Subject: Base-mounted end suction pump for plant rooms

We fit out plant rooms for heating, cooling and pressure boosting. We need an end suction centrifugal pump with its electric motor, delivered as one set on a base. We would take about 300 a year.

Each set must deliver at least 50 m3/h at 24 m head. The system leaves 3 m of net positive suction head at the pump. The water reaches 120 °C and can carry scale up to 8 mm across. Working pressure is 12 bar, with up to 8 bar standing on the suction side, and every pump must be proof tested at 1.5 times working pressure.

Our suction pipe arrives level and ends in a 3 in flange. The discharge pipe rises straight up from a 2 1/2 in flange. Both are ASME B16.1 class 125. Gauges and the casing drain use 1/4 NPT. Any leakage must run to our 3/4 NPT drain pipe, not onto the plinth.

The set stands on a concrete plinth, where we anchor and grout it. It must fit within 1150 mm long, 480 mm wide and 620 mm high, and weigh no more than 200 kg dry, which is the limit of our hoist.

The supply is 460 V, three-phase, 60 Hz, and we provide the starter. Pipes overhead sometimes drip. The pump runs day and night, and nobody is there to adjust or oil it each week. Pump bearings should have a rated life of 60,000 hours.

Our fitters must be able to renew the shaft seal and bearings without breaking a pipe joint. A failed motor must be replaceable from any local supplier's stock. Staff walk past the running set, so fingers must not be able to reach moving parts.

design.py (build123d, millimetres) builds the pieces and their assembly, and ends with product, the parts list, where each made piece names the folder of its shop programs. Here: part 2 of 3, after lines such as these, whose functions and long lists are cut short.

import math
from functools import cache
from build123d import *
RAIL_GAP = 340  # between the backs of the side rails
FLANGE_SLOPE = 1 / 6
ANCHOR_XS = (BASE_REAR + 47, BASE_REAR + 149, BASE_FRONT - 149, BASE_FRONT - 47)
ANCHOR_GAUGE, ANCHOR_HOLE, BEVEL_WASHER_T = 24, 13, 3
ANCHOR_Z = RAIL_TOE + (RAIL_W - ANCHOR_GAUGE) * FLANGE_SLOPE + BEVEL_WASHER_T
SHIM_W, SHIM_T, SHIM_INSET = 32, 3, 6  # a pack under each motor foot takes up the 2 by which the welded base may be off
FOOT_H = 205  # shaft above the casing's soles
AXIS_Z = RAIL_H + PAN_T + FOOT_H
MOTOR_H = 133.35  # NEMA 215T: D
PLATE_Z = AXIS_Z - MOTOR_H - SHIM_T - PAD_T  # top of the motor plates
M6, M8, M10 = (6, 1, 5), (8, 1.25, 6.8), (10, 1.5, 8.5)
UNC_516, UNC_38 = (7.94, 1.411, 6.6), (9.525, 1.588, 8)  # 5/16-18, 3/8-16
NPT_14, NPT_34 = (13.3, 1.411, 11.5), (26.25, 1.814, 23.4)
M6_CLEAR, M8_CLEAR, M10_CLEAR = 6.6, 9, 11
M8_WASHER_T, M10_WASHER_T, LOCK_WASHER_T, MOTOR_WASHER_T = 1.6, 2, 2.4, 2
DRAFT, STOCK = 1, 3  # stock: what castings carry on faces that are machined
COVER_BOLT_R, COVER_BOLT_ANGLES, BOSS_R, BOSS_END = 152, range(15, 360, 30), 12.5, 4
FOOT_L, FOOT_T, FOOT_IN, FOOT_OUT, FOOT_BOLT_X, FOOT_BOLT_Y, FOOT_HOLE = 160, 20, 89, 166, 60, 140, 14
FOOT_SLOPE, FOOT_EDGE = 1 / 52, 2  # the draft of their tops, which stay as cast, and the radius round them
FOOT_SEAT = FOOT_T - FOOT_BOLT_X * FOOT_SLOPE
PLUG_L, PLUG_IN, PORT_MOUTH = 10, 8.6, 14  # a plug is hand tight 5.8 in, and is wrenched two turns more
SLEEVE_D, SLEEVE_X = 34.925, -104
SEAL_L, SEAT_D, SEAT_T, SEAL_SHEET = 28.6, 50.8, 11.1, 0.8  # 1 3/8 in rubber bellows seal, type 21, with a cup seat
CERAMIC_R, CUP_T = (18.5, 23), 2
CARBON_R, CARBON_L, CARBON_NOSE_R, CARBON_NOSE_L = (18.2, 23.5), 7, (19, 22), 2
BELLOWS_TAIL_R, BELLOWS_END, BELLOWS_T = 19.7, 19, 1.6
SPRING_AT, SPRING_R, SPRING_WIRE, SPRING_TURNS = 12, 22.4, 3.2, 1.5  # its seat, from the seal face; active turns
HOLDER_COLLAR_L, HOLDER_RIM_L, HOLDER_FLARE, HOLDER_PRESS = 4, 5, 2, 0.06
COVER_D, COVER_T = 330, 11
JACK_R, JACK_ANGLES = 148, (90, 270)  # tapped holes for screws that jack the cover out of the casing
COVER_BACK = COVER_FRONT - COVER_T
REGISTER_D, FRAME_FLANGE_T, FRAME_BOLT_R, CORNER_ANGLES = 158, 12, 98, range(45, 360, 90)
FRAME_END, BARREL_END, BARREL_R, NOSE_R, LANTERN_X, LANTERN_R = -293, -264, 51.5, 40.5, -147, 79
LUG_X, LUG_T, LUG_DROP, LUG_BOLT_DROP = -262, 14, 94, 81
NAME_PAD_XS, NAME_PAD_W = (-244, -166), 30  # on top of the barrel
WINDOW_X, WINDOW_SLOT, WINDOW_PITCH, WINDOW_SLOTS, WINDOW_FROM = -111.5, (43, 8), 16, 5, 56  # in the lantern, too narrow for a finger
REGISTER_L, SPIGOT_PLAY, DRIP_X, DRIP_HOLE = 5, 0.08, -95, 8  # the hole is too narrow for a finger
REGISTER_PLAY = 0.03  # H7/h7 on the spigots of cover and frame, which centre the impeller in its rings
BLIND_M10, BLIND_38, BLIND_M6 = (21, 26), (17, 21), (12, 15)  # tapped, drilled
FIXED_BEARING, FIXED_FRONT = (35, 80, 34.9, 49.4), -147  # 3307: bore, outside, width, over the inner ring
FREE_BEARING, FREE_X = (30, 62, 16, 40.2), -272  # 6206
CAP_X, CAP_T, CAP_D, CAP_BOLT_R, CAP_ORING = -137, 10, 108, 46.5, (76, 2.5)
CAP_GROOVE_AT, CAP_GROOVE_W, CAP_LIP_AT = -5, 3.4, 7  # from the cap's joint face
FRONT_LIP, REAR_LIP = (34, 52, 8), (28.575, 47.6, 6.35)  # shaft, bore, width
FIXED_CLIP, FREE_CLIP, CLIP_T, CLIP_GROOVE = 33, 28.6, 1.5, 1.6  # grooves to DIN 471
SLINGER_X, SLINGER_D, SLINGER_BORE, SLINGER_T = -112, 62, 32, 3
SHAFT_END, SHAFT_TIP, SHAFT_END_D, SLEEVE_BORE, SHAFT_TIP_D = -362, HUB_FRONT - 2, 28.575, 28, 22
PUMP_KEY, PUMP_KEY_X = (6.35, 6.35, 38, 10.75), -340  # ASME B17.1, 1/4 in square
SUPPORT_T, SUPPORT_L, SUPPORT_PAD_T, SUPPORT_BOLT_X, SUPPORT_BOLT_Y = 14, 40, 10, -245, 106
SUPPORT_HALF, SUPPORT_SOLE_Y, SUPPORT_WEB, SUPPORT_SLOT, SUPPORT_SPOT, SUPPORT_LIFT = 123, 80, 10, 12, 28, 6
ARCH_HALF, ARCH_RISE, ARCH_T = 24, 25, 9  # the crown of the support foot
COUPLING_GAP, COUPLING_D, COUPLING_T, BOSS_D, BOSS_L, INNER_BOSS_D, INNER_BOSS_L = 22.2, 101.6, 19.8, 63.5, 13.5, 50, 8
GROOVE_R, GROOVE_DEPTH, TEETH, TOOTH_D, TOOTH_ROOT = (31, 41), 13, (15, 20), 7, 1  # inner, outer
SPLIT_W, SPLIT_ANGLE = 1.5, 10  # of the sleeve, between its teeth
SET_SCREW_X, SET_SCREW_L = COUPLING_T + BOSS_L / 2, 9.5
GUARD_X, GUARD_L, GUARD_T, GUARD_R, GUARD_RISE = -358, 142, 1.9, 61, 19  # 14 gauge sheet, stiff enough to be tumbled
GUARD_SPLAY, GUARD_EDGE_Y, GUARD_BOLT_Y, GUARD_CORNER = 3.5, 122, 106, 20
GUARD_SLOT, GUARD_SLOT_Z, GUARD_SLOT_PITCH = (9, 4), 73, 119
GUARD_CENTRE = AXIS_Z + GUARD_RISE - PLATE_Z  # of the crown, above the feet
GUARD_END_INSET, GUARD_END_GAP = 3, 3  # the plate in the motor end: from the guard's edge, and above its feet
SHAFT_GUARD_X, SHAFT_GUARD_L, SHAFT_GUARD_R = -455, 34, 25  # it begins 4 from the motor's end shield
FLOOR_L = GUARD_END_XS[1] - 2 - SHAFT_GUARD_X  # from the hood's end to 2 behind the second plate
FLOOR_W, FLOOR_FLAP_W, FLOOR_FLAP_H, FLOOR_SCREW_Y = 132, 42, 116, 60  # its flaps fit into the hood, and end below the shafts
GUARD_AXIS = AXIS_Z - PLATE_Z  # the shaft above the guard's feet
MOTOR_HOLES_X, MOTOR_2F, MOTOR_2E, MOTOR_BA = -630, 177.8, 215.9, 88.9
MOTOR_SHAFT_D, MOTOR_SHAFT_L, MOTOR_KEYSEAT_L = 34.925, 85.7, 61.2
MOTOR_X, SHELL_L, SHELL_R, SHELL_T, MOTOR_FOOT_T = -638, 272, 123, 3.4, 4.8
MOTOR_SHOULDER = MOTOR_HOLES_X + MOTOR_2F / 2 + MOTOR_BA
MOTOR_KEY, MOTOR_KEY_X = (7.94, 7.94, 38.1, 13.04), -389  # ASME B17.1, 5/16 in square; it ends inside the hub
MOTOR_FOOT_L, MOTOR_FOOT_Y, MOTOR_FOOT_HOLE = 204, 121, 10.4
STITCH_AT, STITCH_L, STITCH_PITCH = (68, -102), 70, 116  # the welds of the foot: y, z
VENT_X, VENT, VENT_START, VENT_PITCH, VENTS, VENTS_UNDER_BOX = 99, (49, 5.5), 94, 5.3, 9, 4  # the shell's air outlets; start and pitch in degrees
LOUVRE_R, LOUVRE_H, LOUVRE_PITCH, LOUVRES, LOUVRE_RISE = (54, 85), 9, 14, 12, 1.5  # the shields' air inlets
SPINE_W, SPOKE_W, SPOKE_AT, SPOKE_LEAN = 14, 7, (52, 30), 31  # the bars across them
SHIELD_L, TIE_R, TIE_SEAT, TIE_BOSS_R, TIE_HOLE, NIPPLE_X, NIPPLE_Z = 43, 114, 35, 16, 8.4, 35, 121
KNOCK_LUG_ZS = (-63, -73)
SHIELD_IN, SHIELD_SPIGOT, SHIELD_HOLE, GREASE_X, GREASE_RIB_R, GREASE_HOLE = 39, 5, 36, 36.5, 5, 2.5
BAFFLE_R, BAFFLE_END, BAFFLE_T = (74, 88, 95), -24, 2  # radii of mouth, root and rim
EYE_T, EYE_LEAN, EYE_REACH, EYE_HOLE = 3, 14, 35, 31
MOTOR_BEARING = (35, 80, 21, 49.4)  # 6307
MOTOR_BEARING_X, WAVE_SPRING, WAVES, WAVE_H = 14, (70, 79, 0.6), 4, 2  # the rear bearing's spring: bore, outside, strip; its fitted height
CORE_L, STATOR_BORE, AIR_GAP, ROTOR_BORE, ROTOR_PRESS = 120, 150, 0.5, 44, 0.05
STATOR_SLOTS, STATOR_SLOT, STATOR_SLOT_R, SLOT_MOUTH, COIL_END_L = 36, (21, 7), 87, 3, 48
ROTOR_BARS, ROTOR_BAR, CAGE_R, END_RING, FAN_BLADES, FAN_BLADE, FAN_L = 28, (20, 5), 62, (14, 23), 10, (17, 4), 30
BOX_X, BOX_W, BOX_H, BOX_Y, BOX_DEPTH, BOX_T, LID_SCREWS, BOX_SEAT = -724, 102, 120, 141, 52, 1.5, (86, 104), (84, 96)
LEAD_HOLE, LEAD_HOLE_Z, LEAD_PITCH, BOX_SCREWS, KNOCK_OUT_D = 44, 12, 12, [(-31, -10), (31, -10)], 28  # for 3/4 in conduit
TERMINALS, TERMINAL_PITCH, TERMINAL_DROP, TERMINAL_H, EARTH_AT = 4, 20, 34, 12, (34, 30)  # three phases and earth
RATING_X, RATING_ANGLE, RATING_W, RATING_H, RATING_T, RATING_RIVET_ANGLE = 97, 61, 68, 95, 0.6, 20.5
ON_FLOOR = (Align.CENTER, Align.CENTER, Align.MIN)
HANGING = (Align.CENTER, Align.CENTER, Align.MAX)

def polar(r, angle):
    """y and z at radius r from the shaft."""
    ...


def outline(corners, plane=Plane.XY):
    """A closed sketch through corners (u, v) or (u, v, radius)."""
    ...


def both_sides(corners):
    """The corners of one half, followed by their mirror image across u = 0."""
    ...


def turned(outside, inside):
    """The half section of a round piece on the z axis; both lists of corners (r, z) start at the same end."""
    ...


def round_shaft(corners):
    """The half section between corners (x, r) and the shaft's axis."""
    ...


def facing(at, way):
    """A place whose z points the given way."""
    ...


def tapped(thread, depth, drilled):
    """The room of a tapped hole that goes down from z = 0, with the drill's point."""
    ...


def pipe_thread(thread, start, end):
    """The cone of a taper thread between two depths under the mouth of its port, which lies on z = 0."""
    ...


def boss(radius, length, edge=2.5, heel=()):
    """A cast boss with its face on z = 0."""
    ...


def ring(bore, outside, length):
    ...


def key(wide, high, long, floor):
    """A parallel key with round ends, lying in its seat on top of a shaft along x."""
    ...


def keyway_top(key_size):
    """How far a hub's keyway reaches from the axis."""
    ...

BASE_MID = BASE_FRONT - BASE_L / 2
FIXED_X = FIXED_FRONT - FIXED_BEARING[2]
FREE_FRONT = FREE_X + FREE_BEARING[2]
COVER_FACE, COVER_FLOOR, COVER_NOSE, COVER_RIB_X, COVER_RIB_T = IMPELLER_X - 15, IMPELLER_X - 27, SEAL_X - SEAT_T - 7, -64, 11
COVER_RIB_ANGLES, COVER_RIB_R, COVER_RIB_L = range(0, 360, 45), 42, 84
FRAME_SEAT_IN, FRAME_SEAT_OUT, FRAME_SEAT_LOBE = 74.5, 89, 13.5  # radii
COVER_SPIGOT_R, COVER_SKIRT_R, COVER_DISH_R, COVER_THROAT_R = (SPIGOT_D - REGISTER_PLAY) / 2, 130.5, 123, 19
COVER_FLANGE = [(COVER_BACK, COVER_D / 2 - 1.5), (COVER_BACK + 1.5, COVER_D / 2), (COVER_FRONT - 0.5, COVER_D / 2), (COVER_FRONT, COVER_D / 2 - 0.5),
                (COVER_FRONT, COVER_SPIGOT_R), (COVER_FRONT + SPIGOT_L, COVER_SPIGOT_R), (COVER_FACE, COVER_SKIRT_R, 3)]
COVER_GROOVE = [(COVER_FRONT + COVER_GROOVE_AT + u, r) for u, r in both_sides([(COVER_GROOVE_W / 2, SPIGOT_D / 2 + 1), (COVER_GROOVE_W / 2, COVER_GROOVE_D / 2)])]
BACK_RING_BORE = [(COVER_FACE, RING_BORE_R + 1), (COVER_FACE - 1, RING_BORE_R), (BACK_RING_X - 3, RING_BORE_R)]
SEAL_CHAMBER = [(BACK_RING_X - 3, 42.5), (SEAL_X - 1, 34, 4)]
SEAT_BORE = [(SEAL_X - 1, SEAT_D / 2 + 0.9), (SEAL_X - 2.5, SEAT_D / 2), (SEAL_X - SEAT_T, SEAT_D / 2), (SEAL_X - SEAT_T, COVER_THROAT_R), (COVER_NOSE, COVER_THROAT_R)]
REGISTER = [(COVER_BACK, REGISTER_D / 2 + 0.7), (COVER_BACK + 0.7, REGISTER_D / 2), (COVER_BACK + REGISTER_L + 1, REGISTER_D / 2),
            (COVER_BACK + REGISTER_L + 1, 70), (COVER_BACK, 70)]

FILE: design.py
def frame_seat(stock):
    """The ring on the cover's back, with a lobe for each frame bolt, along z from the floor of the dish"""
    high = COVER_FLOOR - COVER_BACK + stock
    with BuildPart() as seat:
        with BuildSketch() as lobes:
            Circle(FRAME_SEAT_OUT)
            with PolarLocations(FRAME_BOLT_R - 1, len(CORNER_ANGLES), CORNER_ANGLES[0]):
                Circle(FRAME_SEAT_LOBE)
            fillet(lobes.vertices().filter_by(lambda v: abs(math.hypot(v.X, v.Y) - FRAME_SEAT_OUT) < 0.01 and abs(v.Y) > 1), 10)
        extrude(amount=high, taper=2)
        Cone(FRAME_SEAT_IN, FRAME_SEAT_IN + high * math.tan(math.radians(2)), high, align=ON_FLOOR, mode=Mode.SUBTRACT)
    return seat.part


def cover_body(stock=0):
    """A dished casting: flange, spigot, the seat of the bearing frame, the seal housing and eight ribs."""
    half = COVER_RIB_T / 2
    with BuildPart() as body:
        revolve(outline([*COVER_FLANGE, (COVER_FACE, 0), (COVER_NOSE, 0), (COVER_NOSE, 40, 5), (COVER_FLOOR, 55), (COVER_FLOOR, COVER_DISH_R - 2),
                         (COVER_BACK, COVER_DISH_R)]), Axis.X)
        with Locations(facing((COVER_FLOOR, 0, 0), (-1, 0, 0))):
            add(frame_seat(stock))
        web = [(COVER_FLOOR, half + 0.6), (COVER_RIB_X, half - 0.6, 2.5), (COVER_RIB_X, 0.6 - half, 2.5), (COVER_FLOOR, -half - 0.6)]
        extrude([Rot(angle, 0, 0) * outline(web, Plane.XY.offset(COVER_RIB_R)).face() for angle in COVER_RIB_ANGLES], COVER_RIB_L)
        fillet(body.edges(Select.NEW).filter_by_position(Axis.X, COVER_BACK, COVER_FLOOR - 1), 4)
        fillet(body.edges().filter_by_position(Axis.X, COVER_FLOOR - 0.01, COVER_FLOOR + 0.01), 3)
    return body.part


def make_cover():
    with BuildPart() as cover:
        add(cover_body())
        revolve(round_shaft([*BACK_RING_BORE, *SEAL_CHAMBER, *SEAT_BORE]), Axis.X, mode=Mode.SUBTRACT)
        revolve(outline(REGISTER), Axis.X, mode=Mode.SUBTRACT)
        revolve(outline(COVER_GROOVE), Axis.X, mode=Mode.SUBTRACT)
        with Locations(*[facing((COVER_BACK, *polar(FRAME_BOLT_R, angle)), (-1, 0, 0)) for angle in CORNER_ANGLES]):
            add(tapped(M10, *BLIND_M10), mode=Mode.SUBTRACT)
        with Locations(*[facing((COVER_BACK, *polar(COVER_BOLT_R, angle)), (-1, 0, 0)) for angle in COVER_BOLT_ANGLES]):
            Hole(M10_CLEAR / 2, COVER_T)
        with Locations(*[facing((COVER_BACK, *polar(JACK_R, angle)), (-1, 0, 0)) for angle in JACK_ANGLES]):
            Hole(M8[0] / 2, COVER_T)
    return cover.part


FRAME_FLANGE_X, FRAME_FRONT = COVER_BACK - FRAME_FLANGE_T, COVER_BACK + REGISTER_L
FRAME_FLANGE_R, FRAME_SPIGOT_R, FRAME_THROAT_R = FRAME_BOLT_R + 13, (REGISTER_D - REGISTER_PLAY) / 2, 20
FIXED_R, FREE_R, REAR_LIP_R = FIXED_BEARING[1] / 2, FREE_BEARING[1] / 2, REAR_LIP[1] / 2
CAP_PAD_R, LANTERN_BORE_R = CAP_D / 2 + 2, 72
# The bearing frame's turned faces: x, r. All but the nose
FRAME_NOSE = [(FRAME_END, NOSE_R, 6), (BARREL_END, NOSE_R, 2), (BARREL_END, BARREL_R, 8)]
FRAME_FLANGE_BACK = [(FRAME_FLANGE_X, LANTERN_R + 4, 3), (FRAME_FLANGE_X, FRAME_FLANGE_R - 1), (FRAME_FLANGE_X + 1, FRAME_FLANGE_R)]
FRAME_SPIGOT = [(FRAME_FRONT, FRAME_SPIGOT_R - 1), (FRAME_FRONT - 1, FRAME_SPIGOT_R), (COVER_BACK, FRAME_SPIGOT_R, 0.5),
                (COVER_BACK, FRAME_FLANGE_R - 0.5), (COVER_BACK - 0.5, FRAME_FLANGE_R)]
CAP_PAD = [(CAP_X + STOCK + 1, CAP_PAD_R + 3), (CAP_X, CAP_PAD_R + 3)]
FIXED_SEAT = [(CAP_X, FIXED_R + 0.7), (CAP_X - 2, FIXED_R), (FIXED_X, FIXED_R, 0.8), (FIXED_X, FIXED_R - 6)]
FREE_SEAT = [(FREE_FRONT + 6, FREE_R + 2), (FREE_FRONT + 2, FREE_R), (FREE_X - 5, FREE_R, 0.8), (FREE_X - 5, FRAME_THROAT_R - 1)]
REAR_LIP_SEAT = [(FRAME_END, REAR_LIP_R + 0.5), (FRAME_END + 1, REAR_LIP_R), (FRAME_END + REAR_LIP[2], REAR_LIP_R, 0.5),
                 (FRAME_END + REAR_LIP[2], FRAME_THROAT_R), (FREE_X, FRAME_THROAT_R)]
LUG_SECTION = both_sides([(0, -LUG_DROP), (16, 0.4 - LUG_DROP, 4), (19, -52, 16), (33, -36)])


def frame_body():
    """Nose, barrel, lantern and flange, solid, with the lug below and the pad on top. It parts at y = 0."""
    front, (pad_start, pad_end), pad_half = LUG_X + LUG_T, NAME_PAD_XS, NAME_PAD_W / 2
    with BuildPart() as body:
        revolve(round_shaft([*FRAME_NOSE, (LANTERN_X - 1, BARREL_R, 6), (LANTERN_X + 1, LANTERN_R, 18), *FRAME_FLANGE_BACK, *reversed(FRAME_SPIGOT)]), Axis.X)
        with BuildPart() as lug:
            extrude(outline(LUG_SECTION, Plane.YZ.offset(LUG_X)), 2 * LUG_T, dir=(1, 0, 0))
            revolve(round_shaft([(LUG_X, 100), (front - 1, 100), (front + 2.5, BARREL_R + 1, 7), (front + 13, BARREL_R - 2)]), Axis.X, mode=Mode.INTERSECT)
            fillet(lug.edges().filter_by(lambda edge: edge.bounding_box().min.X > front - 1 and edge.bounding_box().max.X < front + 12), 2.5)
        with BuildPart():
            loft([outline([(x0, -half, 3), (x1, -half, 3), (x1, half, 3), (x0, half, 3)], Plane.XY.offset(z))
                  for x0, x1, half, z in ((pad_start - 3, pad_end + 3, pad_half + 3, BARREL_R - 5), (pad_start, pad_end, pad_half, BARREL_R + 2))])
            with Locations((LANTERN_X, 0, BARREL_R + 1.5 - 100)):
                Cylinder(100, 300, rotation=(0, 90, 0), mode=Mode.INTERSECT)
    return body.part


def frame_room(prints=0):
    """What the core leaves free in lantern, barrel and nose, with stock in the seats"""
    fixed, free, throat = FIXED_R - STOCK, FREE_R - STOCK, FRAME_THROAT_R - STOCK
    return round_shaft([(FRAME_FRONT + 1 + prints, LANTERN_BORE_R), (FRAME_FRONT, LANTERN_BORE_R), (CAP_X - 2, 70, 8), (CAP_X - 2, CAP_PAD_R + 2, 3),
                        (CAP_X + STOCK, CAP_PAD_R - STOCK), (CAP_X + STOCK, fixed), (FIXED_X + STOCK + 2, fixed), (FIXED_X + STOCK, 35), (FIXED_X - 8, 35, 2),
                        (FIXED_X - 12, 42, 4), (FREE_FRONT + 8, 42, 5), (FREE_FRONT + 2.5, free), (FREE_X - 5 + STOCK, free, 3), (FREE_X - 5 + STOCK, throat),
                        (FRAME_END - prints, throat)])


def lantern_windows():
    """A barred one at each side, through which the seal is watched; they draw from the core's parting."""
    with BuildPart() as windows:
        with BuildSketch(Plane.XZ.offset(WINDOW_FROM)):
            with Locations((WINDOW_X, 0)), GridLocations(0, WINDOW_PITCH, 1, WINDOW_SLOTS):
                SlotOverall(*WINDOW_SLOT)
        extrude(amount=LANTERN_R + 4 - WINDOW_FROM, taper=1.5)
        mirror(about=Plane.XZ)
    return windows.part


def make_bearing_frame():
    with BuildPart() as frame:
        add(frame_body())
        revolve(frame_room(), Axis.X, mode=Mode.SUBTRACT)
        add(lantern_windows(), mode=Mode.SUBTRACT)
        for seat in (CAP_PAD + FIXED_SEAT, FREE_SEAT, REAR_LIP_SEAT):
            revolve(round_shaft(seat), Axis.X, mode=Mode.SUBTRACT)
        with Locations((DRIP_X, 0, -LANTERN_R)):
            Hole(DRIP_HOLE / 2, 15)  # lets seal leakage drip into the pan
        with Locations(*[facing((CAP_X, *polar(CAP_BOLT_R, angle)), (1, 0, 0)) for angle in CORNER_ANGLES]):
            add(tapped(M6, *BLIND_M6), mode=Mode.SUBTRACT)
        with Locations(*[facing((COVER_BACK, *polar(FRAME_BOLT_R, angle)), (1, 0, 0)) for angle in CORNER_ANGLES]):
            Hole(M10_CLEAR / 2, FRAME_FLANGE_T)
        with Locations(facing((LUG_X, 0, -LUG_BOLT_DROP), (-1, 0, 0))):
            Hole(M8[0] / 2, 2 * LUG_T)
    return frame.part


CAP_END, CAP_SPIGOT_R, CAP_LIP_R = FIXED_FRONT - CAP_X, FIXED_R - SPIGOT_PLAY / 2, FRONT_LIP[1] / 2
CAP_OUTSIDE = [(CAP_SPIGOT_R - 0.5, CAP_END), (CAP_SPIGOT_R, CAP_END + 1), (CAP_SPIGOT_R, 0, 0.5), (CAP_D / 2 - 0.5, 0), (CAP_D / 2, 0.5),
               (CAP_D / 2, CAP_T - 1), (CAP_D / 2 - 1, CAP_T)]
CAP_INSIDE = [(34.5, CAP_END), (34, CAP_END + 0.5), (34, -3, 1), (CAP_LIP_R + 0.5, -3), (CAP_LIP_R, -1.5), (CAP_LIP_R, CAP_LIP_AT, 0.5),
              (18, CAP_LIP_AT), (18, CAP_T)]


def make_bearing_cap():
    """Its spigot locates the fixed bearing's outer ring, and the inner lip seal is pressed in from that side"""
    with BuildPart() as cap:
        revolve(turned(CAP_OUTSIDE, CAP_INSIDE))
        with Locations((0, 0, CAP_GROOVE_AT - CAP_GROOVE_W / 2)):
            add(ring(CAP_ORING[0], CAP_D, CAP_GROOVE_W), mode=Mode.SUBTRACT)
        with PolarLocations(CAP_BOLT_R, len(CORNER_ANGLES), CORNER_ANGLES[0]):
            Hole(M6_CLEAR / 2)
    return cap.part


def make_slinger():
    return ring(SLINGER_BORE, SLINGER_D, SLINGER_T)  # stretched onto the shaft


SUPPORT_X = LUG_X - SUPPORT_T
SUPPORT_EYE, SUPPORT_BOLT_AT = AXIS_Z - LUG_BOLT_DROP - PLATE_Z, SUPPORT_BOLT_X - SUPPORT_X


def support_body(stock=0):
    """An arch of angle section, lying on its back face: y is up from the soles, z toward the pump. Stock stands on the pad for the lug."""
    half, sole, top = SUPPORT_HALF, SUPPORT_SOLE_Y, SUPPORT_PAD_T + 2.5
    with BuildPart() as body:
        arch = [(ARCH_HALF, ARCH_RISE, 20), (sole, 2, 3), (sole, -STOCK), (half, -STOCK), (half, top, 3), (sole + 1, top, 10), (ARCH_HALF + 2, ARCH_RISE + ARCH_T, 28)]
        extrude(outline(both_sides(arch)), SUPPORT_L, taper=1.5)
        plan = both_sides([(half + 1, -1), (half + 1, SUPPORT_L), (sole - 2, SUPPORT_L, 4), (sole - 14, 29, 12)])
        extrude(outline(plan, Plane.XZ), 50, both=True, mode=Mode.INTERSECT)
        fillet(body.edges().filter_by(lambda edge: edge.bounding_box().min.Z > 28), 1.5)
        with BuildPart() as web:
            upright = [(ARCH_HALF, ARCH_RISE + 4), (sole, 6), (half - 4, 6), (half - 4, top + 3, 3), (ARCH_HALF, ARCH_RISE + 20, 16), (ARCH_HALF - 1, SUPPORT_EYE + 13, 5)]
            extrude(outline(both_sides(upright)), SUPPORT_WEB, taper=2)
            fillet(web.edges().group_by(Axis.Z)[-1], 1.5)
        fillet(body.edges(Select.NEW).filter_by(lambda edge: edge.bounding_box().max.Z > 1), 1)
        pad = outline(both_sides([(19.5, SUPPORT_EYE - 16, 5), (19.5, SUPPORT_EYE + 10.5, 5)]), Plane.XY.offset(SUPPORT_WEB))
        extrude(pad, SUPPORT_T - SUPPORT_WEB + stock, taper=20)
        fillet(body.edges(Select.LAST).group_by(Axis.Z)[0], 2)
    return body.part


def make_support_foot():
    with BuildPart() as support:
        add(support_body())
        split(bisect_by=Plane.ZX)
        # Spot faces and open slots for the two bolts
        with Locations(*[facing((side * SUPPORT_BOLT_Y, SUPPORT_PAD_T, SUPPORT_BOLT_AT), (0, 1, 0)) for side in (-1, 1)]):
            Cylinder(SUPPORT_SPOT / 2, 4, align=ON_FLOOR, mode=Mode.SUBTRACT)
        with BuildSketch(Plane.XZ):
            with Locations((0, SUPPORT_L)), GridLocations(2 * SUPPORT_BOLT_Y, 0, 2, 1):
                SlotCenterToCenter(2 * (SUPPORT_L - SUPPORT_BOLT_AT + 1), SUPPORT_SLOT, rotation=90)
        extrude(amount=-SUPPORT_PAD_T, mode=Mode.SUBTRACT)
        # The lug's bolt has room up and down, so that the foot doesn't strain the frame
        with BuildSketch():
            with Locations((0, SUPPORT_EYE)):
                SlotCenterToCenter(SUPPORT_LIFT, M8_CLEAR, rotation=90)
        extrude(amount=SUPPORT_T, mode=Mode.SUBTRACT)
    return support.part


# ======== Coupling and guard

@cache
def toothed_ring(play=0):
    """The section of the coupling's sleeve, with teeth inside and out, which are drawn round and coarse"""
    inner, outer = GROOVE_R[0] + play, GROOVE_R[1] - play
    with BuildSketch() as teeth:
        Circle(outer)
        Circle(inner, mode=Mode.SUBTRACT)
        for radius, count in zip(GROOVE_R, TEETH):
            with PolarLocations(radius, count):
                Circle(TOOTH_D / 2 - play)
        roots = teeth.vertices().filter_by(lambda v: min(abs(math.hypot(v.X, v.Y) - r) for r in (inner, outer)) < 0.01)
        fillet(roots, TOOTH_ROOT + play)
    return teeth.sketch


HUB_L = COUPLING_T + BOSS_L
HUB_OUTSIDE = [(BOSS_D / 2 - 1, HUB_L), (BOSS_D / 2, HUB_L - 1), (BOSS_D / 2, COUPLING_T, 1.5), (COUPLING_D / 2 - 2, COUPLING_T), (COUPLING_D / 2, COUPLING_T - 2),
               (COUPLING_D / 2, 1), (COUPLING_D / 2 - 1, 0), (INNER_BOSS_D / 2, 0), (INNER_BOSS_D / 2 - 1, -INNER_BOSS_L)]


def coupling_hub(bore, key_size):
    """The toothed face lies on z = 0 and the keyway toward +x; one set screw bears on the key, one on the shaft."""
    with BuildPart() as hub:
        revolve(turned(HUB_OUTSIDE, [(bore / 2 + 1, HUB_L), (bore / 2, HUB_L - 1), (bore / 2, -INNER_BOSS_L)]))
        extrude(toothed_ring(), GROOVE_DEPTH, mode=Mode.SUBTRACT)
        Box(keyway_top(key_size), key_size[0], 2 * HUB_L, align=(Align.MIN, Align.CENTER, Align.CENTER), mode=Mode.SUBTRACT)
        with Locations((0, 0, SET_SCREW_X)), PolarLocations(BOSS_D / 2, 2, 0, 180):
            Cylinder(UNC_516[0] / 2, BOSS_D - 20, rotation=(0, 90, 0), mode=Mode.SUBTRACT)
    return hub.part


def make_pump_hub():
    return coupling_hub(SHAFT_END_D, PUMP_KEY)


def make_motor_hub():
    return coupling_hub(MOTOR_SHAFT_D, MOTOR_KEY)


def make_coupling_sleeve():
    """Its teeth have a lead-in at each end, and a band stiffens the middle.
    It is split, so that it comes off the shafts once the hubs are slid back, and the motor stays lined up"""
    (inner, outer), tooth, end = GROOVE_R, TOOTH_D / 2, COUPLING_GAP / 2 + GROOVE_DEPTH - 0.5
    lead_in = [(inner - tooth, end - 2), (inner - tooth + 2, end), (outer + tooth - 2, end), (outer + tooth, end - 2)]
    with BuildPart() as sleeve:
        extrude(toothed_ring(0.1), end, both=True)
        revolve(turned(lead_in, [(r, -z) for r, z in lead_in]), mode=Mode.INTERSECT)
        revolve(outline([(outer - 2, -8), (outer + 6, -7, 2), (outer + 6, 7, 2), (outer - 2, 8)], Plane.XZ))
        Box(COUPLING_D, SPLIT_W, 3 * end, rotation=(0, 0, SPLIT_ANGLE), align=(Align.MIN, Align.CENTER, Align.CENTER), mode=Mode.SUBTRACT)
    return sleeve.part


def guard_leg(radius, z):
    """Half the guard's width at height z, on the face that has this radius at the crown."""
    splay = math.radians(GUARD_SPLAY)
    return radius / math.cos(splay) + (GUARD_CENTRE - z) * math.tan(splay)


def make_coupling_guard():
    """One strip, rolled over the coupling, with splayed legs and a foot folded out at each side. The bearing frame's nose reaches into its end."""
    t, splay = GUARD_T, math.radians(GUARD_SPLAY)
    with BuildPart() as guard:
        with BuildSketch(Plane.YZ) as section:
            with BuildLine():
                for radius, z, bend in ((GUARD_R, t, t), (GUARD_R - t, 0, 2 * t)):
                    y, top = radius * math.cos(splay), GUARD_CENTRE + radius * math.sin(splay)
                    ThreePointArc((-y, top), (0, GUARD_CENTRE + radius), (y, top))
                    for side in (-1, 1):
                        FilletPolyline((side * y, top), (side * guard_leg(radius, z), z), (side * GUARD_EDGE_Y, z), radius=bend)
                for side in (-1, 1):
                    Line((side * GUARD_EDGE_Y, 0), (side * GUARD_EDGE_Y, t))
            make_face()
        extrude(amount=GUARD_L / 2, both=True)
        fillet(guard.edges().filter_by(Axis.Z).filter_by(lambda edge: abs(edge.center().Y) > GUARD_EDGE_Y - 1), GUARD_CORNER)
        with BuildSketch():
            with GridLocations(0, 2 * GUARD_EDGE_Y, 1, 2):
                SlotCenterToCenter(2 * (GUARD_EDGE_Y - GUARD_BOLT_Y + 2), M8_CLEAR, rotation=90)
        extrude(amount=t, mode=Mode.SUBTRACT)
        with BuildSketch(Plane.XZ):
            with Locations((0, GUARD_SLOT_Z)), GridLocations(GUARD_SLOT_PITCH, 0, 2, 1):
                SlotOverall(*GUARD_SLOT, rotation=90)
        extrude(amount=GUARD_EDGE_Y, both=True, mode=Mode.SUBTRACT)
    return guard.part


def shaft_arch(radius):
    """Round over the shaft, and straight down to the lower edge of the guard's end."""
    with BuildSketch() as arch:
        with Locations((0, GUARD_AXIS)):
            Circle(radius)
            Rectangle(2 * radius, GUARD_AXIS - GUARD_END_GAP, align=(Align.CENTER, Align.MAX))
    return arch.sketch


def make_guard_end():
    """Closes the guard toward the motor, and a second one toward the pump. It lies flat, with y up from the guard's feet"""
    radius, splay = GUARD_R - GUARD_T, math.radians(GUARD_SPLAY)
    half, top, foot = radius * math.cos(splay), GUARD_CENTRE + radius * math.sin(splay), guard_leg(radius, GUARD_END_GAP)
    with BuildPart() as end:
        with BuildSketch():
            with BuildLine():
                ThreePointArc((-half, top), (0, GUARD_CENTRE + radius), (half, top))
                Polyline((half, top), (foot, GUARD_END_GAP), (-foot, GUARD_END_GAP), (-half, top))
            make_face()
            add(shaft_arch(SHAFT_GUARD_R), mode=Mode.SUBTRACT)
        extrude(amount=GUARD_T)
    return end.part


def make_shaft_guard():
    """Covers the motor's shaft up to the end shield. It is open below, so that the whole guard lifts off"""
    with BuildPart() as guard:
        with BuildSketch(Plane.YZ):
            add(shaft_arch(SHAFT_GUARD_R))
            add(shaft_arch(SHAFT_GUARD_R - GUARD_T), mode=Mode.SUBTRACT)
        extrude(amount=SHAFT_GUARD_L)
    return guard.part


def make_guard_floor():
    """Closes the guard below. A flap folded up at each end closes the slot under the bearing frame's nose and the end of the hood"""
    t, end = GUARD_T, FLOOR_L / 2
    with BuildPart() as floor:
        extrude(outline(both_sides([(end, 0, 2 * t), (end, FLOOR_FLAP_H), (end - t, FLOOR_FLAP_H), (end - t, t, t)]), Plane.XZ), FLOOR_FLAP_W / 2, both=True)
        Box(FLOOR_L - 5 * t, FLOOR_W, t, align=ON_FLOOR)
        with GridLocations(0, 2 * FLOOR_SCREW_Y, 1, 2):
            Hole(M6_CLEAR / 2)
    return floor.part


# ======== The bought motor: rolled steel frame, open drip-proof. x = 0 is the middle of its shell

SHELL_IN = SHELL_R - SHELL_T
MOTOR_FOOT = [(MOTOR_FOOT_Y, -MOTOR_H), (MOTOR_FOOT_Y, MOTOR_FOOT_T - MOTOR_H), (90, MOTOR_FOOT_T - MOTOR_H, 6), (79, -100, 9), (50, -109), (52, -114.5),
              (76, -106, 4), (87, -MOTOR_H, 11)]  # y, z
# The shoulders of the shaft: the front bearing locates the rotor, and the rear one floats against its spring
FRONT_JOURNAL = SHELL_L / 2 + MOTOR_BEARING_X
REAR_JOURNAL = WAVE_H - FRONT_JOURNAL


def make_motor_frame():
    t, feet, box = MOTOR_FOOT_T, MOTOR_HOLES_X - MOTOR_X, BOX_X - MOTOR_X
    with BuildPart() as frame:
        Cylinder(SHELL_R, SHELL_L, rotation=(0, 90, 0))
        # Pressed foot that cradles the shell, with two stitch welds a side
        with BuildPart() as foot:
            with BuildSketch(Plane.YZ.offset(feet)):
                Circle(SHELL_R + t)
                Rectangle(60, MOTOR_H, align=(Align.MIN, Align.MAX), mode=Mode.INTERSECT)
                add(outline(MOTOR_FOOT))
            extrude(amount=MOTOR_FOOT_L / 2, both=True)
            fillet(foot.edges().filter_by(Axis.Z).group_by(Axis.Y)[-1], 13)
            with Locations((feet, MOTOR_2E / 2, -MOTOR_H)), GridLocations(MOTOR_2F, 0, 2, 1):
                Hole(MOTOR_FOOT_HOLE / 2, t)
            with Locations((feet, *STITCH_AT)), GridLocations(STITCH_PITCH, 0, 2, 1):
                Cylinder(4, STITCH_L, rotation=(0, 90, 0))
            mirror(about=Plane.XZ)
        # Seat of the terminal box
        with BuildSketch(Plane.XZ.offset(BOX_Y)):
            with Locations((box, 0)):
                RectangleRounded(*BOX_SEAT, 7)
        extrude(amount=-35)
        Cylinder(SHELL_IN, SHELL_L, rotation=(0, 90, 0), mode=Mode.SUBTRACT)
        with Locations(facing((box, -BOX_Y, 0), (0, -1, 0))):
            with Locations((0, LEAD_HOLE_Z)):
                Hole(LEAD_HOLE / 2, 30)
            with Locations(*BOX_SCREWS):
                Hole(M6[0] / 2, BLIND_M6[0])
        # Air outlets, low on both sides at both ends
        outlets = [(x, side * (VENT_START + VENT_PITCH * k)) for x in (-VENT_X, VENT_X) for side in (-1, 1) for k in range(VENTS)
                   if x > 0 or side < 0 or k >= VENTS - VENTS_UNDER_BOX]
        with BuildSketch(*[Plane((x, *polar(SHELL_R - 1, angle)), (1, 0, 0), (0, *polar(1, angle))) for x, angle in outlets]):
            SlotOverall(*VENT)
        extrude(amount=3, both=True, mode=Mode.SUBTRACT)
    return frame.part


def shield_dome():
    """The outside of an end shield, solid, with four bolt bosses, two lugs to knock it off by, and the grease boss."""
    with BuildPart() as bolt_boss:
        revolve(outline([(0, 0), (-TIE_BOSS_R, 0, 2.5), (5.5 - TIE_BOSS_R, -TIE_SEAT - 20), (0, -TIE_SEAT - 20)], Plane.XZ))
    with BuildPart() as dome:
        revolve(round_shaft([(-SHIELD_L, SHELL_R + 1), (SHIELD_L, SHELL_R - 1, 24)]), Axis.X)
        with Locations(Plane.YZ.offset(TIE_SEAT + 2)), PolarLocations(TIE_R - 2, len(CORNER_ANGLES), CORNER_ANGLES[0]):
            add(bolt_boss)
        fillet(dome.edges(Select.NEW), 6)
        with BuildPart() as lugs:
            top, bottom = KNOCK_LUG_ZS
            loft([outline([(inner + 7, top), (outer, top), (outer - lean, bottom), (inner, bottom)], Plane.YZ.offset(x))
                  for x, inner, outer, lean in ((-4, 76, 104, 6), (SHIELD_L - 4, 70, 108, 3))])
            fillet(lugs.edges(), 2)
            mirror(about=Plane.XZ)
        fillet(dome.edges(Select.NEW), 2)
        with Locations((NIPPLE_X, 0, NIPPLE_Z)):
            add(boss(7, 24, 1.5), rotation=(0, 0, 90))
        fillet(dome.edges(Select.NEW), 3)
    return dome.part


def shield_hollow():
    """The room inside an end shield, round the bearing hub, the bolt bosses and the rib of the grease passage"""
    seat, bearing_end, hole = MOTOR_BEARING[1] / 2, MOTOR_BEARING_X + MOTOR_BEARING[2], SHIELD_HOLE / 2
    with BuildPart() as hollow:
        revolve(round_shaft([(-SHIELD_SPIGOT, SHELL_IN - 3), (SHIELD_IN, SHELL_IN - 3, 20)]), Axis.X)
        revolve(round_shaft([(MOTOR_BEARING_X - WAVE_H, seat + 6), (SHIELD_IN, seat + 8)]), Axis.X, mode=Mode.SUBTRACT)
        with Locations(*[facing((TIE_SEAT - 10, *polar(TIE_R, angle)), (-1, 0, 0)) for angle in CORNER_ANGLES]):
            add(boss(TIE_BOSS_R, 20), mode=Mode.SUBTRACT)
        with Locations((GREASE_X, 0, 0)):
            Cylinder(GREASE_RIB_R, SHELL_R, align=ON_FLOOR, mode=Mode.SUBTRACT)
        revolve(round_shaft([(0, seat), (bearing_end, seat), (bearing_end, seat - 6), (bearing_end + 3, seat - 6), (bearing_end + 3, hole), (SHIELD_L, hole)]), Axis.X)
        with Locations((GREASE_X, 0, 0)):
            Cylinder(GREASE_HOLE / 2, SHELL_R, align=ON_FLOOR)
    return hollow.part


def make_motor_end_shield():
    """From the shell's edge at x = 0 outward. The louvres of its air inlets slope, so that they shed drips."""
    with BuildPart() as shield:
        add(shield_dome())
        revolve(round_shaft([(-SHIELD_L, SHELL_R + 6), (0.8, SHELL_R + 6), (0.8, SHELL_R), (0, SHELL_R - 0.8), (0, SHELL_IN), (-SHIELD_SPIGOT, SHELL_IN)]), Axis.X,
                mode=Mode.SUBTRACT)
        add(shield_hollow(), mode=Mode.SUBTRACT)
        with Locations(*[facing((TIE_SEAT, *polar(TIE_R, angle)), (1, 0, 0)) for angle in CORNER_ANGLES]):
            Cone(10, 13, 10, align=ON_FLOOR, mode=Mode.SUBTRACT)
            Hole(TIE_HOLE / 2, 50)
        extrude(EYE_PLACE * lifting_eye_outline(), 10, mode=Mode.SUBTRACT)
        with BuildSketch(Plane.YZ.offset(SHIELD_L)) as inlets:
            with Locations((0, LOUVRE_RISE)), GridLocations(0, LOUVRE_PITCH, 1, LOUVRES):
                Rectangle(2 * SHELL_R, LOUVRE_H)
            Circle(LOUVRE_R[1], mode=Mode.INTERSECT)
            Circle(LOUVRE_R[0], mode=Mode.SUBTRACT)
            Rectangle(SPINE_W, 2 * SHELL_R, mode=Mode.SUBTRACT)
            for side in (-1, 1):
                with Locations((side * SPOKE_AT[0], SPOKE_AT[1])):
                    Rectangle(SPOKE_W, 132, rotation=side * SPOKE_LEAN, mode=Mode.SUBTRACT)
        extrude(inlets.sketch.faces().filter_by(lambda face: face.area > 55), 6, dir=(-1, 0, 0.7), mode=Mode.SUBTRACT)
    return shield.part


EYE_PLACE = Plane((TIE_SEAT, *polar(TIE_R, -45)), (0, *polar(1, -EYE_LEAN)), (1, 0, 0)).location


def lifting_eye_outline():
    with BuildSketch() as plate:
        with BuildLine():
            ThreePointArc((-3, 10), (-10.5, 0), (-3, -10))
            Line((-3, -10), (EYE_REACH - 6, -20))
            ThreePointArc((EYE_REACH - 6, -20), (EYE_REACH + 21, 0), (EYE_REACH - 6, 20))
            Line((EYE_REACH - 6, 20), (-3, 10))
        make_face()
    return plate.sketch


def make_lifting_eye():
    with BuildPart() as eye:
        extrude(lifting_eye_outline(), EYE_T)
        Hole(TIE_HOLE / 2)
        with Locations((EYE_REACH, 0)):
            Hole(EYE_HOLE / 2)
    return eye.part


def make_air_baffle():
    """Leads the air from the end shield's inlets to the rotor's fan"""
    (mouth, root, rim), t = BAFFLE_R, BAFFLE_T
    with BuildPart() as baffle:
        revolve(outline([(SHIELD_IN, root), (SHIELD_IN, rim), (SHIELD_IN - t, rim), (SHIELD_IN - t, root + t), (BAFFLE_END, mouth + t), (BAFFLE_END, mouth)]), Axis.X)
        with Locations((GREASE_X, 0, 0)):
            Box(2 * GREASE_RIB_R + 1, 2 * GREASE_RIB_R + 1, SHELL_R, align=ON_FLOOR, mode=Mode.SUBTRACT)
    return baffle.part


def make_grease_nipple():
    with BuildPart() as nipple:
        extrude(hexagon(8), 2)
        revolve(outline([(0, 2), (3, 2), (1.8, 4.5), (2.8, 6.5, 1.5), (1.2, 8.5), (0, 8.5)], Plane.XZ))
    return nipple.part


def stator_slots():
    with BuildSketch(Plane.YZ) as slots:
        with PolarLocations(STATOR_SLOT_R, STATOR_SLOTS):
            Rectangle(*STATOR_SLOT)
    return slots.sketch

def make_motor_stator():
    with BuildPart() as stator:
        with BuildSketch(Plane.YZ):
            Circle(SHELL_IN)
            Circle(STATOR_BORE / 2, mode=Mode.SUBTRACT)
            with PolarLocations(TIE_R + 2, len(CORNER_ANGLES), CORNER_ANGLES[0]):
                Circle(7, mode=Mode.SUBTRACT)
            with PolarLocations(STATOR_BORE / 2, STATOR_SLOTS):
                Rectangle(2 * SLOT_MOUTH, SLOT_MOUTH, mode=Mode.SUBTRACT)
        extrude(amount=CORE_L / 2, both=True)
        extrude(stator_slots(), CORE_L / 2, both=True, mode=Mode.SUBTRACT)
    return stator.part


def make_motor_winding():
    near, far, inner = CORE_L / 2 + 6, CORE_L / 2 + COIL_END_L, STATOR_BORE / 2 + 1
    with BuildPart() as winding:
        revolve(outline([(near, inner), (far, inner + 2, 10), (far, 106, 12), (near, 102, 3)]), Axis.X)
        mirror(about=Plane.YZ)
        extrude(stator_slots(), near, both=True)
    return winding.part


def rotor_bars():
    with BuildSketch(Plane.YZ) as bars:
        with PolarLocations(CAGE_R, ROTOR_BARS):
            SlotOverall(*ROTOR_BAR)
    return bars.sketch


def make_motor_rotor():
    """The stack of laminations, shrunk onto the shaft"""
    with BuildPart() as rotor:
        with BuildSketch(Plane.YZ):
            Circle(STATOR_BORE / 2 - AIR_GAP)
            Circle(ROTOR_BORE / 2, mode=Mode.SUBTRACT)
        extrude(amount=CORE_L / 2, both=True)
        extrude(rotor_bars(), CORE_L / 2, both=True, mode=Mode.SUBTRACT)
    return rotor.part


def make_rotor_cage():
    """Bars, end rings and fan blades, die-cast as one into the stack"""
    long, high = END_RING
    with BuildPart() as cage:
        with Locations(Plane.YZ.offset(CORE_L / 2)):
            add(ring(2 * CAGE_R - high, 2 * CAGE_R + high, long))
        with BuildSketch(Plane.YZ.offset(CORE_L / 2 + long)):
            with PolarLocations(CAGE_R, FAN_BLADES):
                Rectangle(*FAN_BLADE)
        extrude(amount=FAN_L)
        mirror(about=Plane.YZ)
        extrude(rotor_bars(), CORE_L / 2, both=True)
    return cage.part


def make_motor_shaft():
    """Its end is that of NEMA 215T: U = 1 3/8 in, N-W = 3 3/8 in, keyseat 2.41 in"""
    tail, shoulder, end = REAR_JOURNAL - MOTOR_BEARING[2] - 2, MOTOR_SHOULDER - MOTOR_X, MOTOR_SHOULDER + MOTOR_SHAFT_L - MOTOR_X
    journal, body, radius = MOTOR_BEARING[0] / 2, (ROTOR_BORE + ROTOR_PRESS) / 2, (MOTOR_SHAFT_D - 0.02) / 2
    wide, high, _, floor = MOTOR_KEY
    with BuildPart() as shaft:
        revolve(round_shaft([(tail, journal), (REAR_JOURNAL, journal), (REAR_JOURNAL, body), (FRONT_JOURNAL, body), (FRONT_JOURNAL, journal),
                             (shoulder, journal), (shoulder, radius), (end - 1, radius), (end, radius - 1)]), Axis.X)
        with Locations((end, 0, 0)):
            add(key(wide, high, 2 * MOTOR_KEYSEAT_L, floor), mode=Mode.SUBTRACT)
    return shaft.part


def make_wave_spring():
    """Preloads the motor's bearings and lets its shaft grow; 4 high when free, and drawn as fitted"""
    bore, outside, t = WAVE_SPRING
    sections = []
    for phase in range(0, 361, 45):
        z = (WAVE_H - t) * (1 - math.cos(math.radians(phase))) / 2
        sections.append(Rot(0, 0, phase / WAVES) * turned([(outside / 2, z), (outside / 2, z + t)], [(bore / 2, z), (bore / 2, z + t)]).face())
    with BuildPart() as wave:
        loft(sections)
    with BuildPart() as spring:
        with PolarLocations(0, WAVES):
            add(wave)
    return spring.part


def make_terminal_box():
    """Its floor lies on z = 0 and y is up; the supply's conduit enters by the knock-out below."""
    with BuildPart() as box:
        with BuildSketch():
            RectangleRounded(BOX_W - 4, BOX_H - 4, 9)
        with BuildSketch(Plane.XY.offset(BOX_DEPTH)):
            RectangleRounded(BOX_W, BOX_H, 9)
        loft()
        fillet(box.edges().group_by(Axis.Z)[0], 4)
        with BuildSketch(Plane.XY.offset(BOX_T)):
            RectangleRounded(BOX_W - 8, BOX_H - 8, 7)
            with GridLocations(*LID_SCREWS, 2, 2):
                Circle(7, mode=Mode.SUBTRACT)
        extrude(amount=BOX_DEPTH, mode=Mode.SUBTRACT)
        with Locations((0, LEAD_HOLE_Z)):
            Hole(LEAD_HOLE / 2, BOX_T)
        with Locations(*BOX_SCREWS):
            Hole(M6_CLEAR / 2, BOX_T)
        with Locations((0, 0, BOX_DEPTH)), GridLocations(*LID_SCREWS, 2, 2):
            Hole(2, 10)
        with Locations(facing((0, 2 - BOX_H / 2, BOX_DEPTH / 2 + 2), (0, -1, 0))):
            add(ring(KNOCK_OUT_D - 2, KNOCK_OUT_D, 3), mode=Mode.SUBTRACT)
    return box.part


def make_terminal_lid():
    with BuildPart() as lid:
        with BuildSketch():
            RectangleRounded(BOX_W + 1, BOX_H + 1, 9.5)
        extrude(amount=BOX_T)
        fillet(lid.edges().group_by(Axis.Z)[-1], 1)
        with GridLocations(*LID_SCREWS, 2, 2):
            Hole(2.25)
    return lid.part


def make_terminal_block():
    with BuildPart() as block:
        Box(TERMINALS * TERMINAL_PITCH, 20, TERMINAL_H, align=ON_FLOOR)
        with GridLocations(TERMINAL_PITCH, 0, TERMINALS - 1, 1):
            Box(2, 20, 26, align=ON_FLOOR)
    return block.part


def make_terminal_stud():
    with BuildPart() as stud:
        extrude(hexagon(8), 7)
        Cylinder(2.5, 12, align=ON_FLOOR)
    return stud.part


def make_end_plug():
    """Closes the rear shield's shaft hole"""
    r = SHIELD_HOLE / 2
    with BuildPart() as plug:
        revolve(outline([(0, 1), (r + 3, 1), (r + 3, 0), (r, 0), (r, -5), (r - 1, -5), (r - 1, 0), (0, 0)], Plane.XZ))
    return plug.part


def make_rating_plate():
    x, y, outer = RATING_W / 2, RATING_H / 2, SHELL_R + RATING_T
    with BuildPart() as plate:
        with BuildSketch(Plane.XY.offset(SHELL_R - 15)) as blank:
            with BuildLine():
                for side in (-1, 1):
                    ThreePointArc((-x, side * (y - 5)), (0, side * y), (x, side * (y - 5)))
                    Line((side * x, 5 - y), (side * x, y - 5))
            make_face()
            fillet(blank.vertices(), 7)
        extrude(amount=20)
        revolve(outline([(-RATING_W, SHELL_R), (RATING_W, SHELL_R), (RATING_W, outer), (-RATING_W, outer)]), Axis.X, mode=Mode.INTERSECT)
        with Locations(*[Rot(side * RATING_RIVET_ANGLE, 0, 0) * Pos(0, 0, outer + 1.2) for side in (-1, 1)]):
            add(boss(2.5, 1.5, 1))
    return plate.part


# ======== Other bought parts

def hexagon(flats):
    with BuildSketch() as sketch:
        RegularPolygon(flats / 2, 6, major_radius=False)
    return sketch.sketch


@cache
def make_bolt(d, length):
    flats, high = {4: (7, 2.8), 6: (10, 4), 8: (13, 5.3), UNC_38[0]: (14.3, 6), 10: (16, 6.4)}[d]
    with BuildPart() as bolt:
        extrude(hexagon(flats), high)
        revolve(outline([(0, 0), (flats, 0), (flats, high - 0.29 * flats), (0.48 * flats, high), (0, high)], Plane.XZ), mode=Mode.INTERSECT)
        Cylinder(d / 2, length, align=HANGING)
        chamfer(bolt.edges().sort_by(Axis.Z)[0], 0.6)
    return bolt.part


def make_anchor_bolt():
    return make_bolt(10, ANCHOR_Z)  # drawn down to the top of the foundation


def make_set_screw():
    with BuildPart() as screw:
        Cylinder(UNC_516[0] / 2, SET_SCREW_L, align=HANGING)
        chamfer(screw.edges().sort_by(Axis.Z)[0], 0.6)
        extrude(hexagon(4), -3.9, mode=Mode.SUBTRACT)
    return screw.part


def make_o_ring(bore, cord):
    with BuildPart() as o_ring:
        Torus((bore + cord) / 2, cord / 2)
    return o_ring.part


def make_tie_nut():
    with BuildPart() as nut:
        extrude(hexagon(13), 5)
        Hole(4)
    return nut.part


def make_lock_washer():
    """Its top lies on z = 0. Squeezed on the sloping foot, it stays a little open toward its split; that is drawn as thickness"""
    with BuildPart() as washer:
        Cylinder(18.1 / 2, 2 * LOCK_WASHER_T, align=HANGING)
        Hole(10.2 / 2)
        split(bisect_by=Plane((0, 0, -LOCK_WASHER_T), z_dir=(FOOT_SLOPE, 0, 1)))
        Box(12, 1, 10, align=(Align.MIN, Align.CENTER, Align.CENTER), mode=Mode.SUBTRACT)
    return washer.part


def make_bevel_washer():
    """Its top lies on z = 0, and it is thick toward +y, where the channel's flange is thin."""
    with BuildPart() as washer:
        Cylinder(12.5, 8, align=HANGING)
        Hole(M10_CLEAR / 2)
        split(bisect_by=Plane((0, 0, -BEVEL_WASHER_T), z_dir=(0, FLANGE_SLOPE, 1)))
    return washer.part


def make_motor_shim():
    """Slotted, so that it slides in past the slackened bolt. Its leaves are drawn as one"""
    with BuildPart() as shim:
        with BuildSketch():
            with Locations((-SHIM_INSET, -SHIM_INSET)):
                RectangleRounded(SHIM_W, SHIM_W, 3)
            SlotCenterPoint((-SHIM_W, 0), (0, 0), M10_CLEAR, mode=Mode.SUBTRACT)
        extrude(amount=SHIM_T)
    return shim.part


def make_gauge_plug():
    """As wrenched tight in a port whose mouth lies on z = 0."""
    with BuildPart() as plug:
        add(pipe_thread(NPT_14, PLUG_IN - PLUG_L, PLUG_IN))
        with Locations((0, 0, PLUG_L - PLUG_IN)):
            Box(9.5, 9.5, 7, align=ON_FLOOR)
        chamfer(plug.edges().group_by(Axis.Z)[-1], 1)
    return plug.part


def make_drain_plug():
    with BuildPart() as plug:
        add(pipe_thread(NPT_14, PLUG_IN - PLUG_L, PLUG_IN))
        extrude(Pos(0, 0, PLUG_L - PLUG_IN) * hexagon(6.35), -6, mode=Mode.SUBTRACT)
    return plug.part


def ball_track(bore, outside):
    """Radius of a ball bearing's pitch circle, and of its balls."""
    return (bore + outside) / 4, 0.15 * (outside - bore)


def make_inner_ring(bore, outside, width, shoulder, rows=(0,)):
    pitch, ball = ball_track(bore, outside)
    with BuildPart() as inner:
        add(ring(bore, shoulder, width))
        fillet(inner.edges().filter_by(GeomType.CIRCLE).group_by(SortBy.RADIUS)[0], 1)
        with Locations(*[(0, 0, width / 2 + row) for row in rows]):
            Torus(pitch, ball + 0.04, mode=Mode.SUBTRACT)
    return inner.part


def make_outer_ring(bore, outside, width, shoulder, rows=(0,)):
    """With its balls and both seals."""
    pitch, ball = ball_track(bore, outside)
    race = 4 * pitch - shoulder
    with BuildPart() as outer:
        add(ring(race, outside, width))
        fillet(outer.edges().filter_by(GeomType.CIRCLE).group_by(SortBy.RADIUS)[-1], 1)
        with Locations((0, 0, 0.3), (0, 0, width - 1.5)):
            add(ring(shoulder + 0.2, race, 1.2))
        with Locations(*[(0, 0, width / 2 + row) for row in rows]):
            Torus(pitch, ball)  # each row of balls in its cage
    return outer.part


def make_retaining_ring(groove):
    with BuildPart() as clip:
        with BuildSketch():
            with Locations((-0.8, 0)):
                Circle(groove / 2 + 3)
            with PolarLocations(groove / 2 + 2.6, 2, -11, 44):
                Circle(2.8)
                Circle(1.1, mode=Mode.SUBTRACT)
            Circle(groove / 2, mode=Mode.SUBTRACT)
            Rectangle(groove, 2, align=(Align.MIN, Align.CENTER), mode=Mode.SUBTRACT)
        extrude(amount=CLIP_T)
    return clip.part


def make_lip_seal(shaft, bore, width):
    """Drawn free: the lip is tight on the shaft, and the rubber case in its bore"""
    lip, case = shaft / 2 - 0.2, bore / 2 + 0.1
    with BuildPart() as seal:
        revolve(outline([(case, 0), (case, width, 0.6), (lip + 1.5, width), (lip, 1.8), (lip + 1, 0.6), (lip + 3, 0.6), (lip + 3, width - 1.8), (case - 1.8, width - 1.8),
                         (case - 1.8, 0)], Plane.XZ))
    return seal.part


# The mechanical seal is drawn from its running faces at z = 0 toward the impeller

def make_seal_seat():
    (inner, outer), back = CERAMIC_R, CUP_T - SEAT_T
    with BuildPart() as seat:
        revolve(turned([(outer, 0), (outer, back)], [(inner, 0), (inner, back)]))
    return seat.part


def make_seat_cup():
    hole, inner, outer, floor = CERAMIC_R[0] + 1, CERAMIC_R[1], SEAT_D / 2 + 0.6, CUP_T - SEAT_T
    with BuildPart() as cup:
        revolve(turned([(outer, -CUP_T), (outer, 1 - SEAT_T), (outer - 1, -SEAT_T)], [(inner, -CUP_T), (inner, floor), (hole, floor), (hole, -SEAT_T)]))
    return cup.part


def make_seal_face():
    inside, outside = ([(nose, 0), (nose, CARBON_NOSE_L), (body, CARBON_NOSE_L), (body, CARBON_L)] for nose, body in zip(CARBON_NOSE_R, CARBON_R))
    with BuildPart() as carbon:
        revolve(turned(outside, inside))
    return carbon.part


def make_seal_bellows():
    """Its tail grips the sleeve, and one fold lets the carbon follow its wear."""
    (inner, outer), grip, back = CARBON_R, SLEEVE_D / 2 - 0.5, SPRING_AT - SEAL_SHEET
    fold = [(inner, CARBON_L + BELLOWS_T), (outer - 2, CARBON_L + BELLOWS_T), (outer - 2, back - BELLOWS_T), (grip, back - BELLOWS_T)]
    with BuildPart() as bellows:
        revolve(turned([(outer, CARBON_L), (outer, back), (BELLOWS_TAIL_R, back), (BELLOWS_TAIL_R, BELLOWS_END)], [(inner, CARBON_L), *fold, (grip, BELLOWS_END)]))
    return bellows.part


def make_seal_shell():
    t, wide, narrow, start, end = SEAL_SHEET, CARBON_R[1], BELLOWS_TAIL_R, 2 * CARBON_NOSE_L, BELLOWS_END - 1
    with BuildPart() as shell:
        revolve(turned([(wide + t, start), (wide + t, SPRING_AT), (narrow + t, SPRING_AT), (narrow + t, end)],
                       [(wide, start), (wide, SPRING_AT - t), (narrow, SPRING_AT - t), (narrow, end)]))
    return shell.part


def make_seal_spring():
    """At its fitted length, where it presses with 150 N. Its ends are closed and ground, so that it bears all round."""
    length, closed = SEAL_L - SEAL_SHEET - SPRING_AT, SPRING_WIRE + 0.2
    active = (length - 2 * closed) / SPRING_TURNS
    turns = [angle / 360 for angle in range(0, round(360 * (SPRING_TURNS + 2)) + 1, 30)]
    rises = [closed * turn + (active - closed) * min(max(turn - 1, 0), SPRING_TURNS) for turn in turns]
    with BuildPart() as spring:
        with BuildLine():
            coil = Spline(*[Vector(SPRING_R, 0, rise).rotate(Axis.Z, 360 * turn) for turn, rise in zip(turns, rises)])
        with BuildSketch(Plane(coil @ 0, z_dir=coil % 0)):
            Circle(SPRING_WIRE / 2)
        sweep(is_frenet=True)
        Box(3 * SPRING_R, 3 * SPRING_R, length, align=ON_FLOOR, mode=Mode.INTERSECT)
    return spring.part


def make_spring_washer():
    """Its collar is pressed onto the nose of the impeller's hub, and its flared rim finds and centres the spring."""
    t, hole, rim = SEAL_SHEET, (SLEEVE_D - HOLDER_PRESS) / 2, SPRING_R + SPRING_WIRE / 2
    with BuildPart() as washer:
        revolve(turned([(hole, -HOLDER_COLLAR_L), (hole, 0, t), (rim + t / 2, 0), (rim + HOLDER_FLARE + t, -HOLDER_RIM_L)],
                       [(hole + t, -HOLDER_COLLAR_L), (hole + t, -t), (rim, -t), (rim + HOLDER_FLARE, -HOLDER_RIM_L)]))
    return washer.part


# ======== Assembly

def on_shaft(x, way=1, r=0, angle=0):
    """A place on or round the shaft whose z points along it."""
    y, z = polar(r, angle)
    return facing((x, y, AXIS_Z + z), (way, 0, 0))


def copies(name, *numbers):
    return [f"{name}-{n}" for n in numbers]


if __name__ == "__main__":
    pump, motor = Pos(0, 0, AXIS_Z), Pos(MOTOR_X, 0, AXIS_Z)
    sides = (-1, 1)
    rails = [Location((BASE_MID, side * RAIL_GAP / 2, 0), (0, 0, 90 - 90 * side)) for side in sides]
    anchors = [rail * Pos(x - BASE_MID, ANCHOR_GAUGE, ANCHOR_Z) for rail in rails for x in ANCHOR_XS]
    casing_feet = [Location((end * FOOT_BOLT_X, side * FOOT_BOLT_Y, AXIS_Z - FOOT_H + FOOT_SEAT), (0, 0, 90 - 90 * end)) for side in sides for end in sides]
    foot_seats = [place * Rot(0, math.degrees(math.atan(FOOT_SLOPE)), 0) for place in casing_feet]
    foot_bolts = [place * Pos(0, 0, M10_WASHER_T + LOCK_WASHER_T) for place in casing_feet]
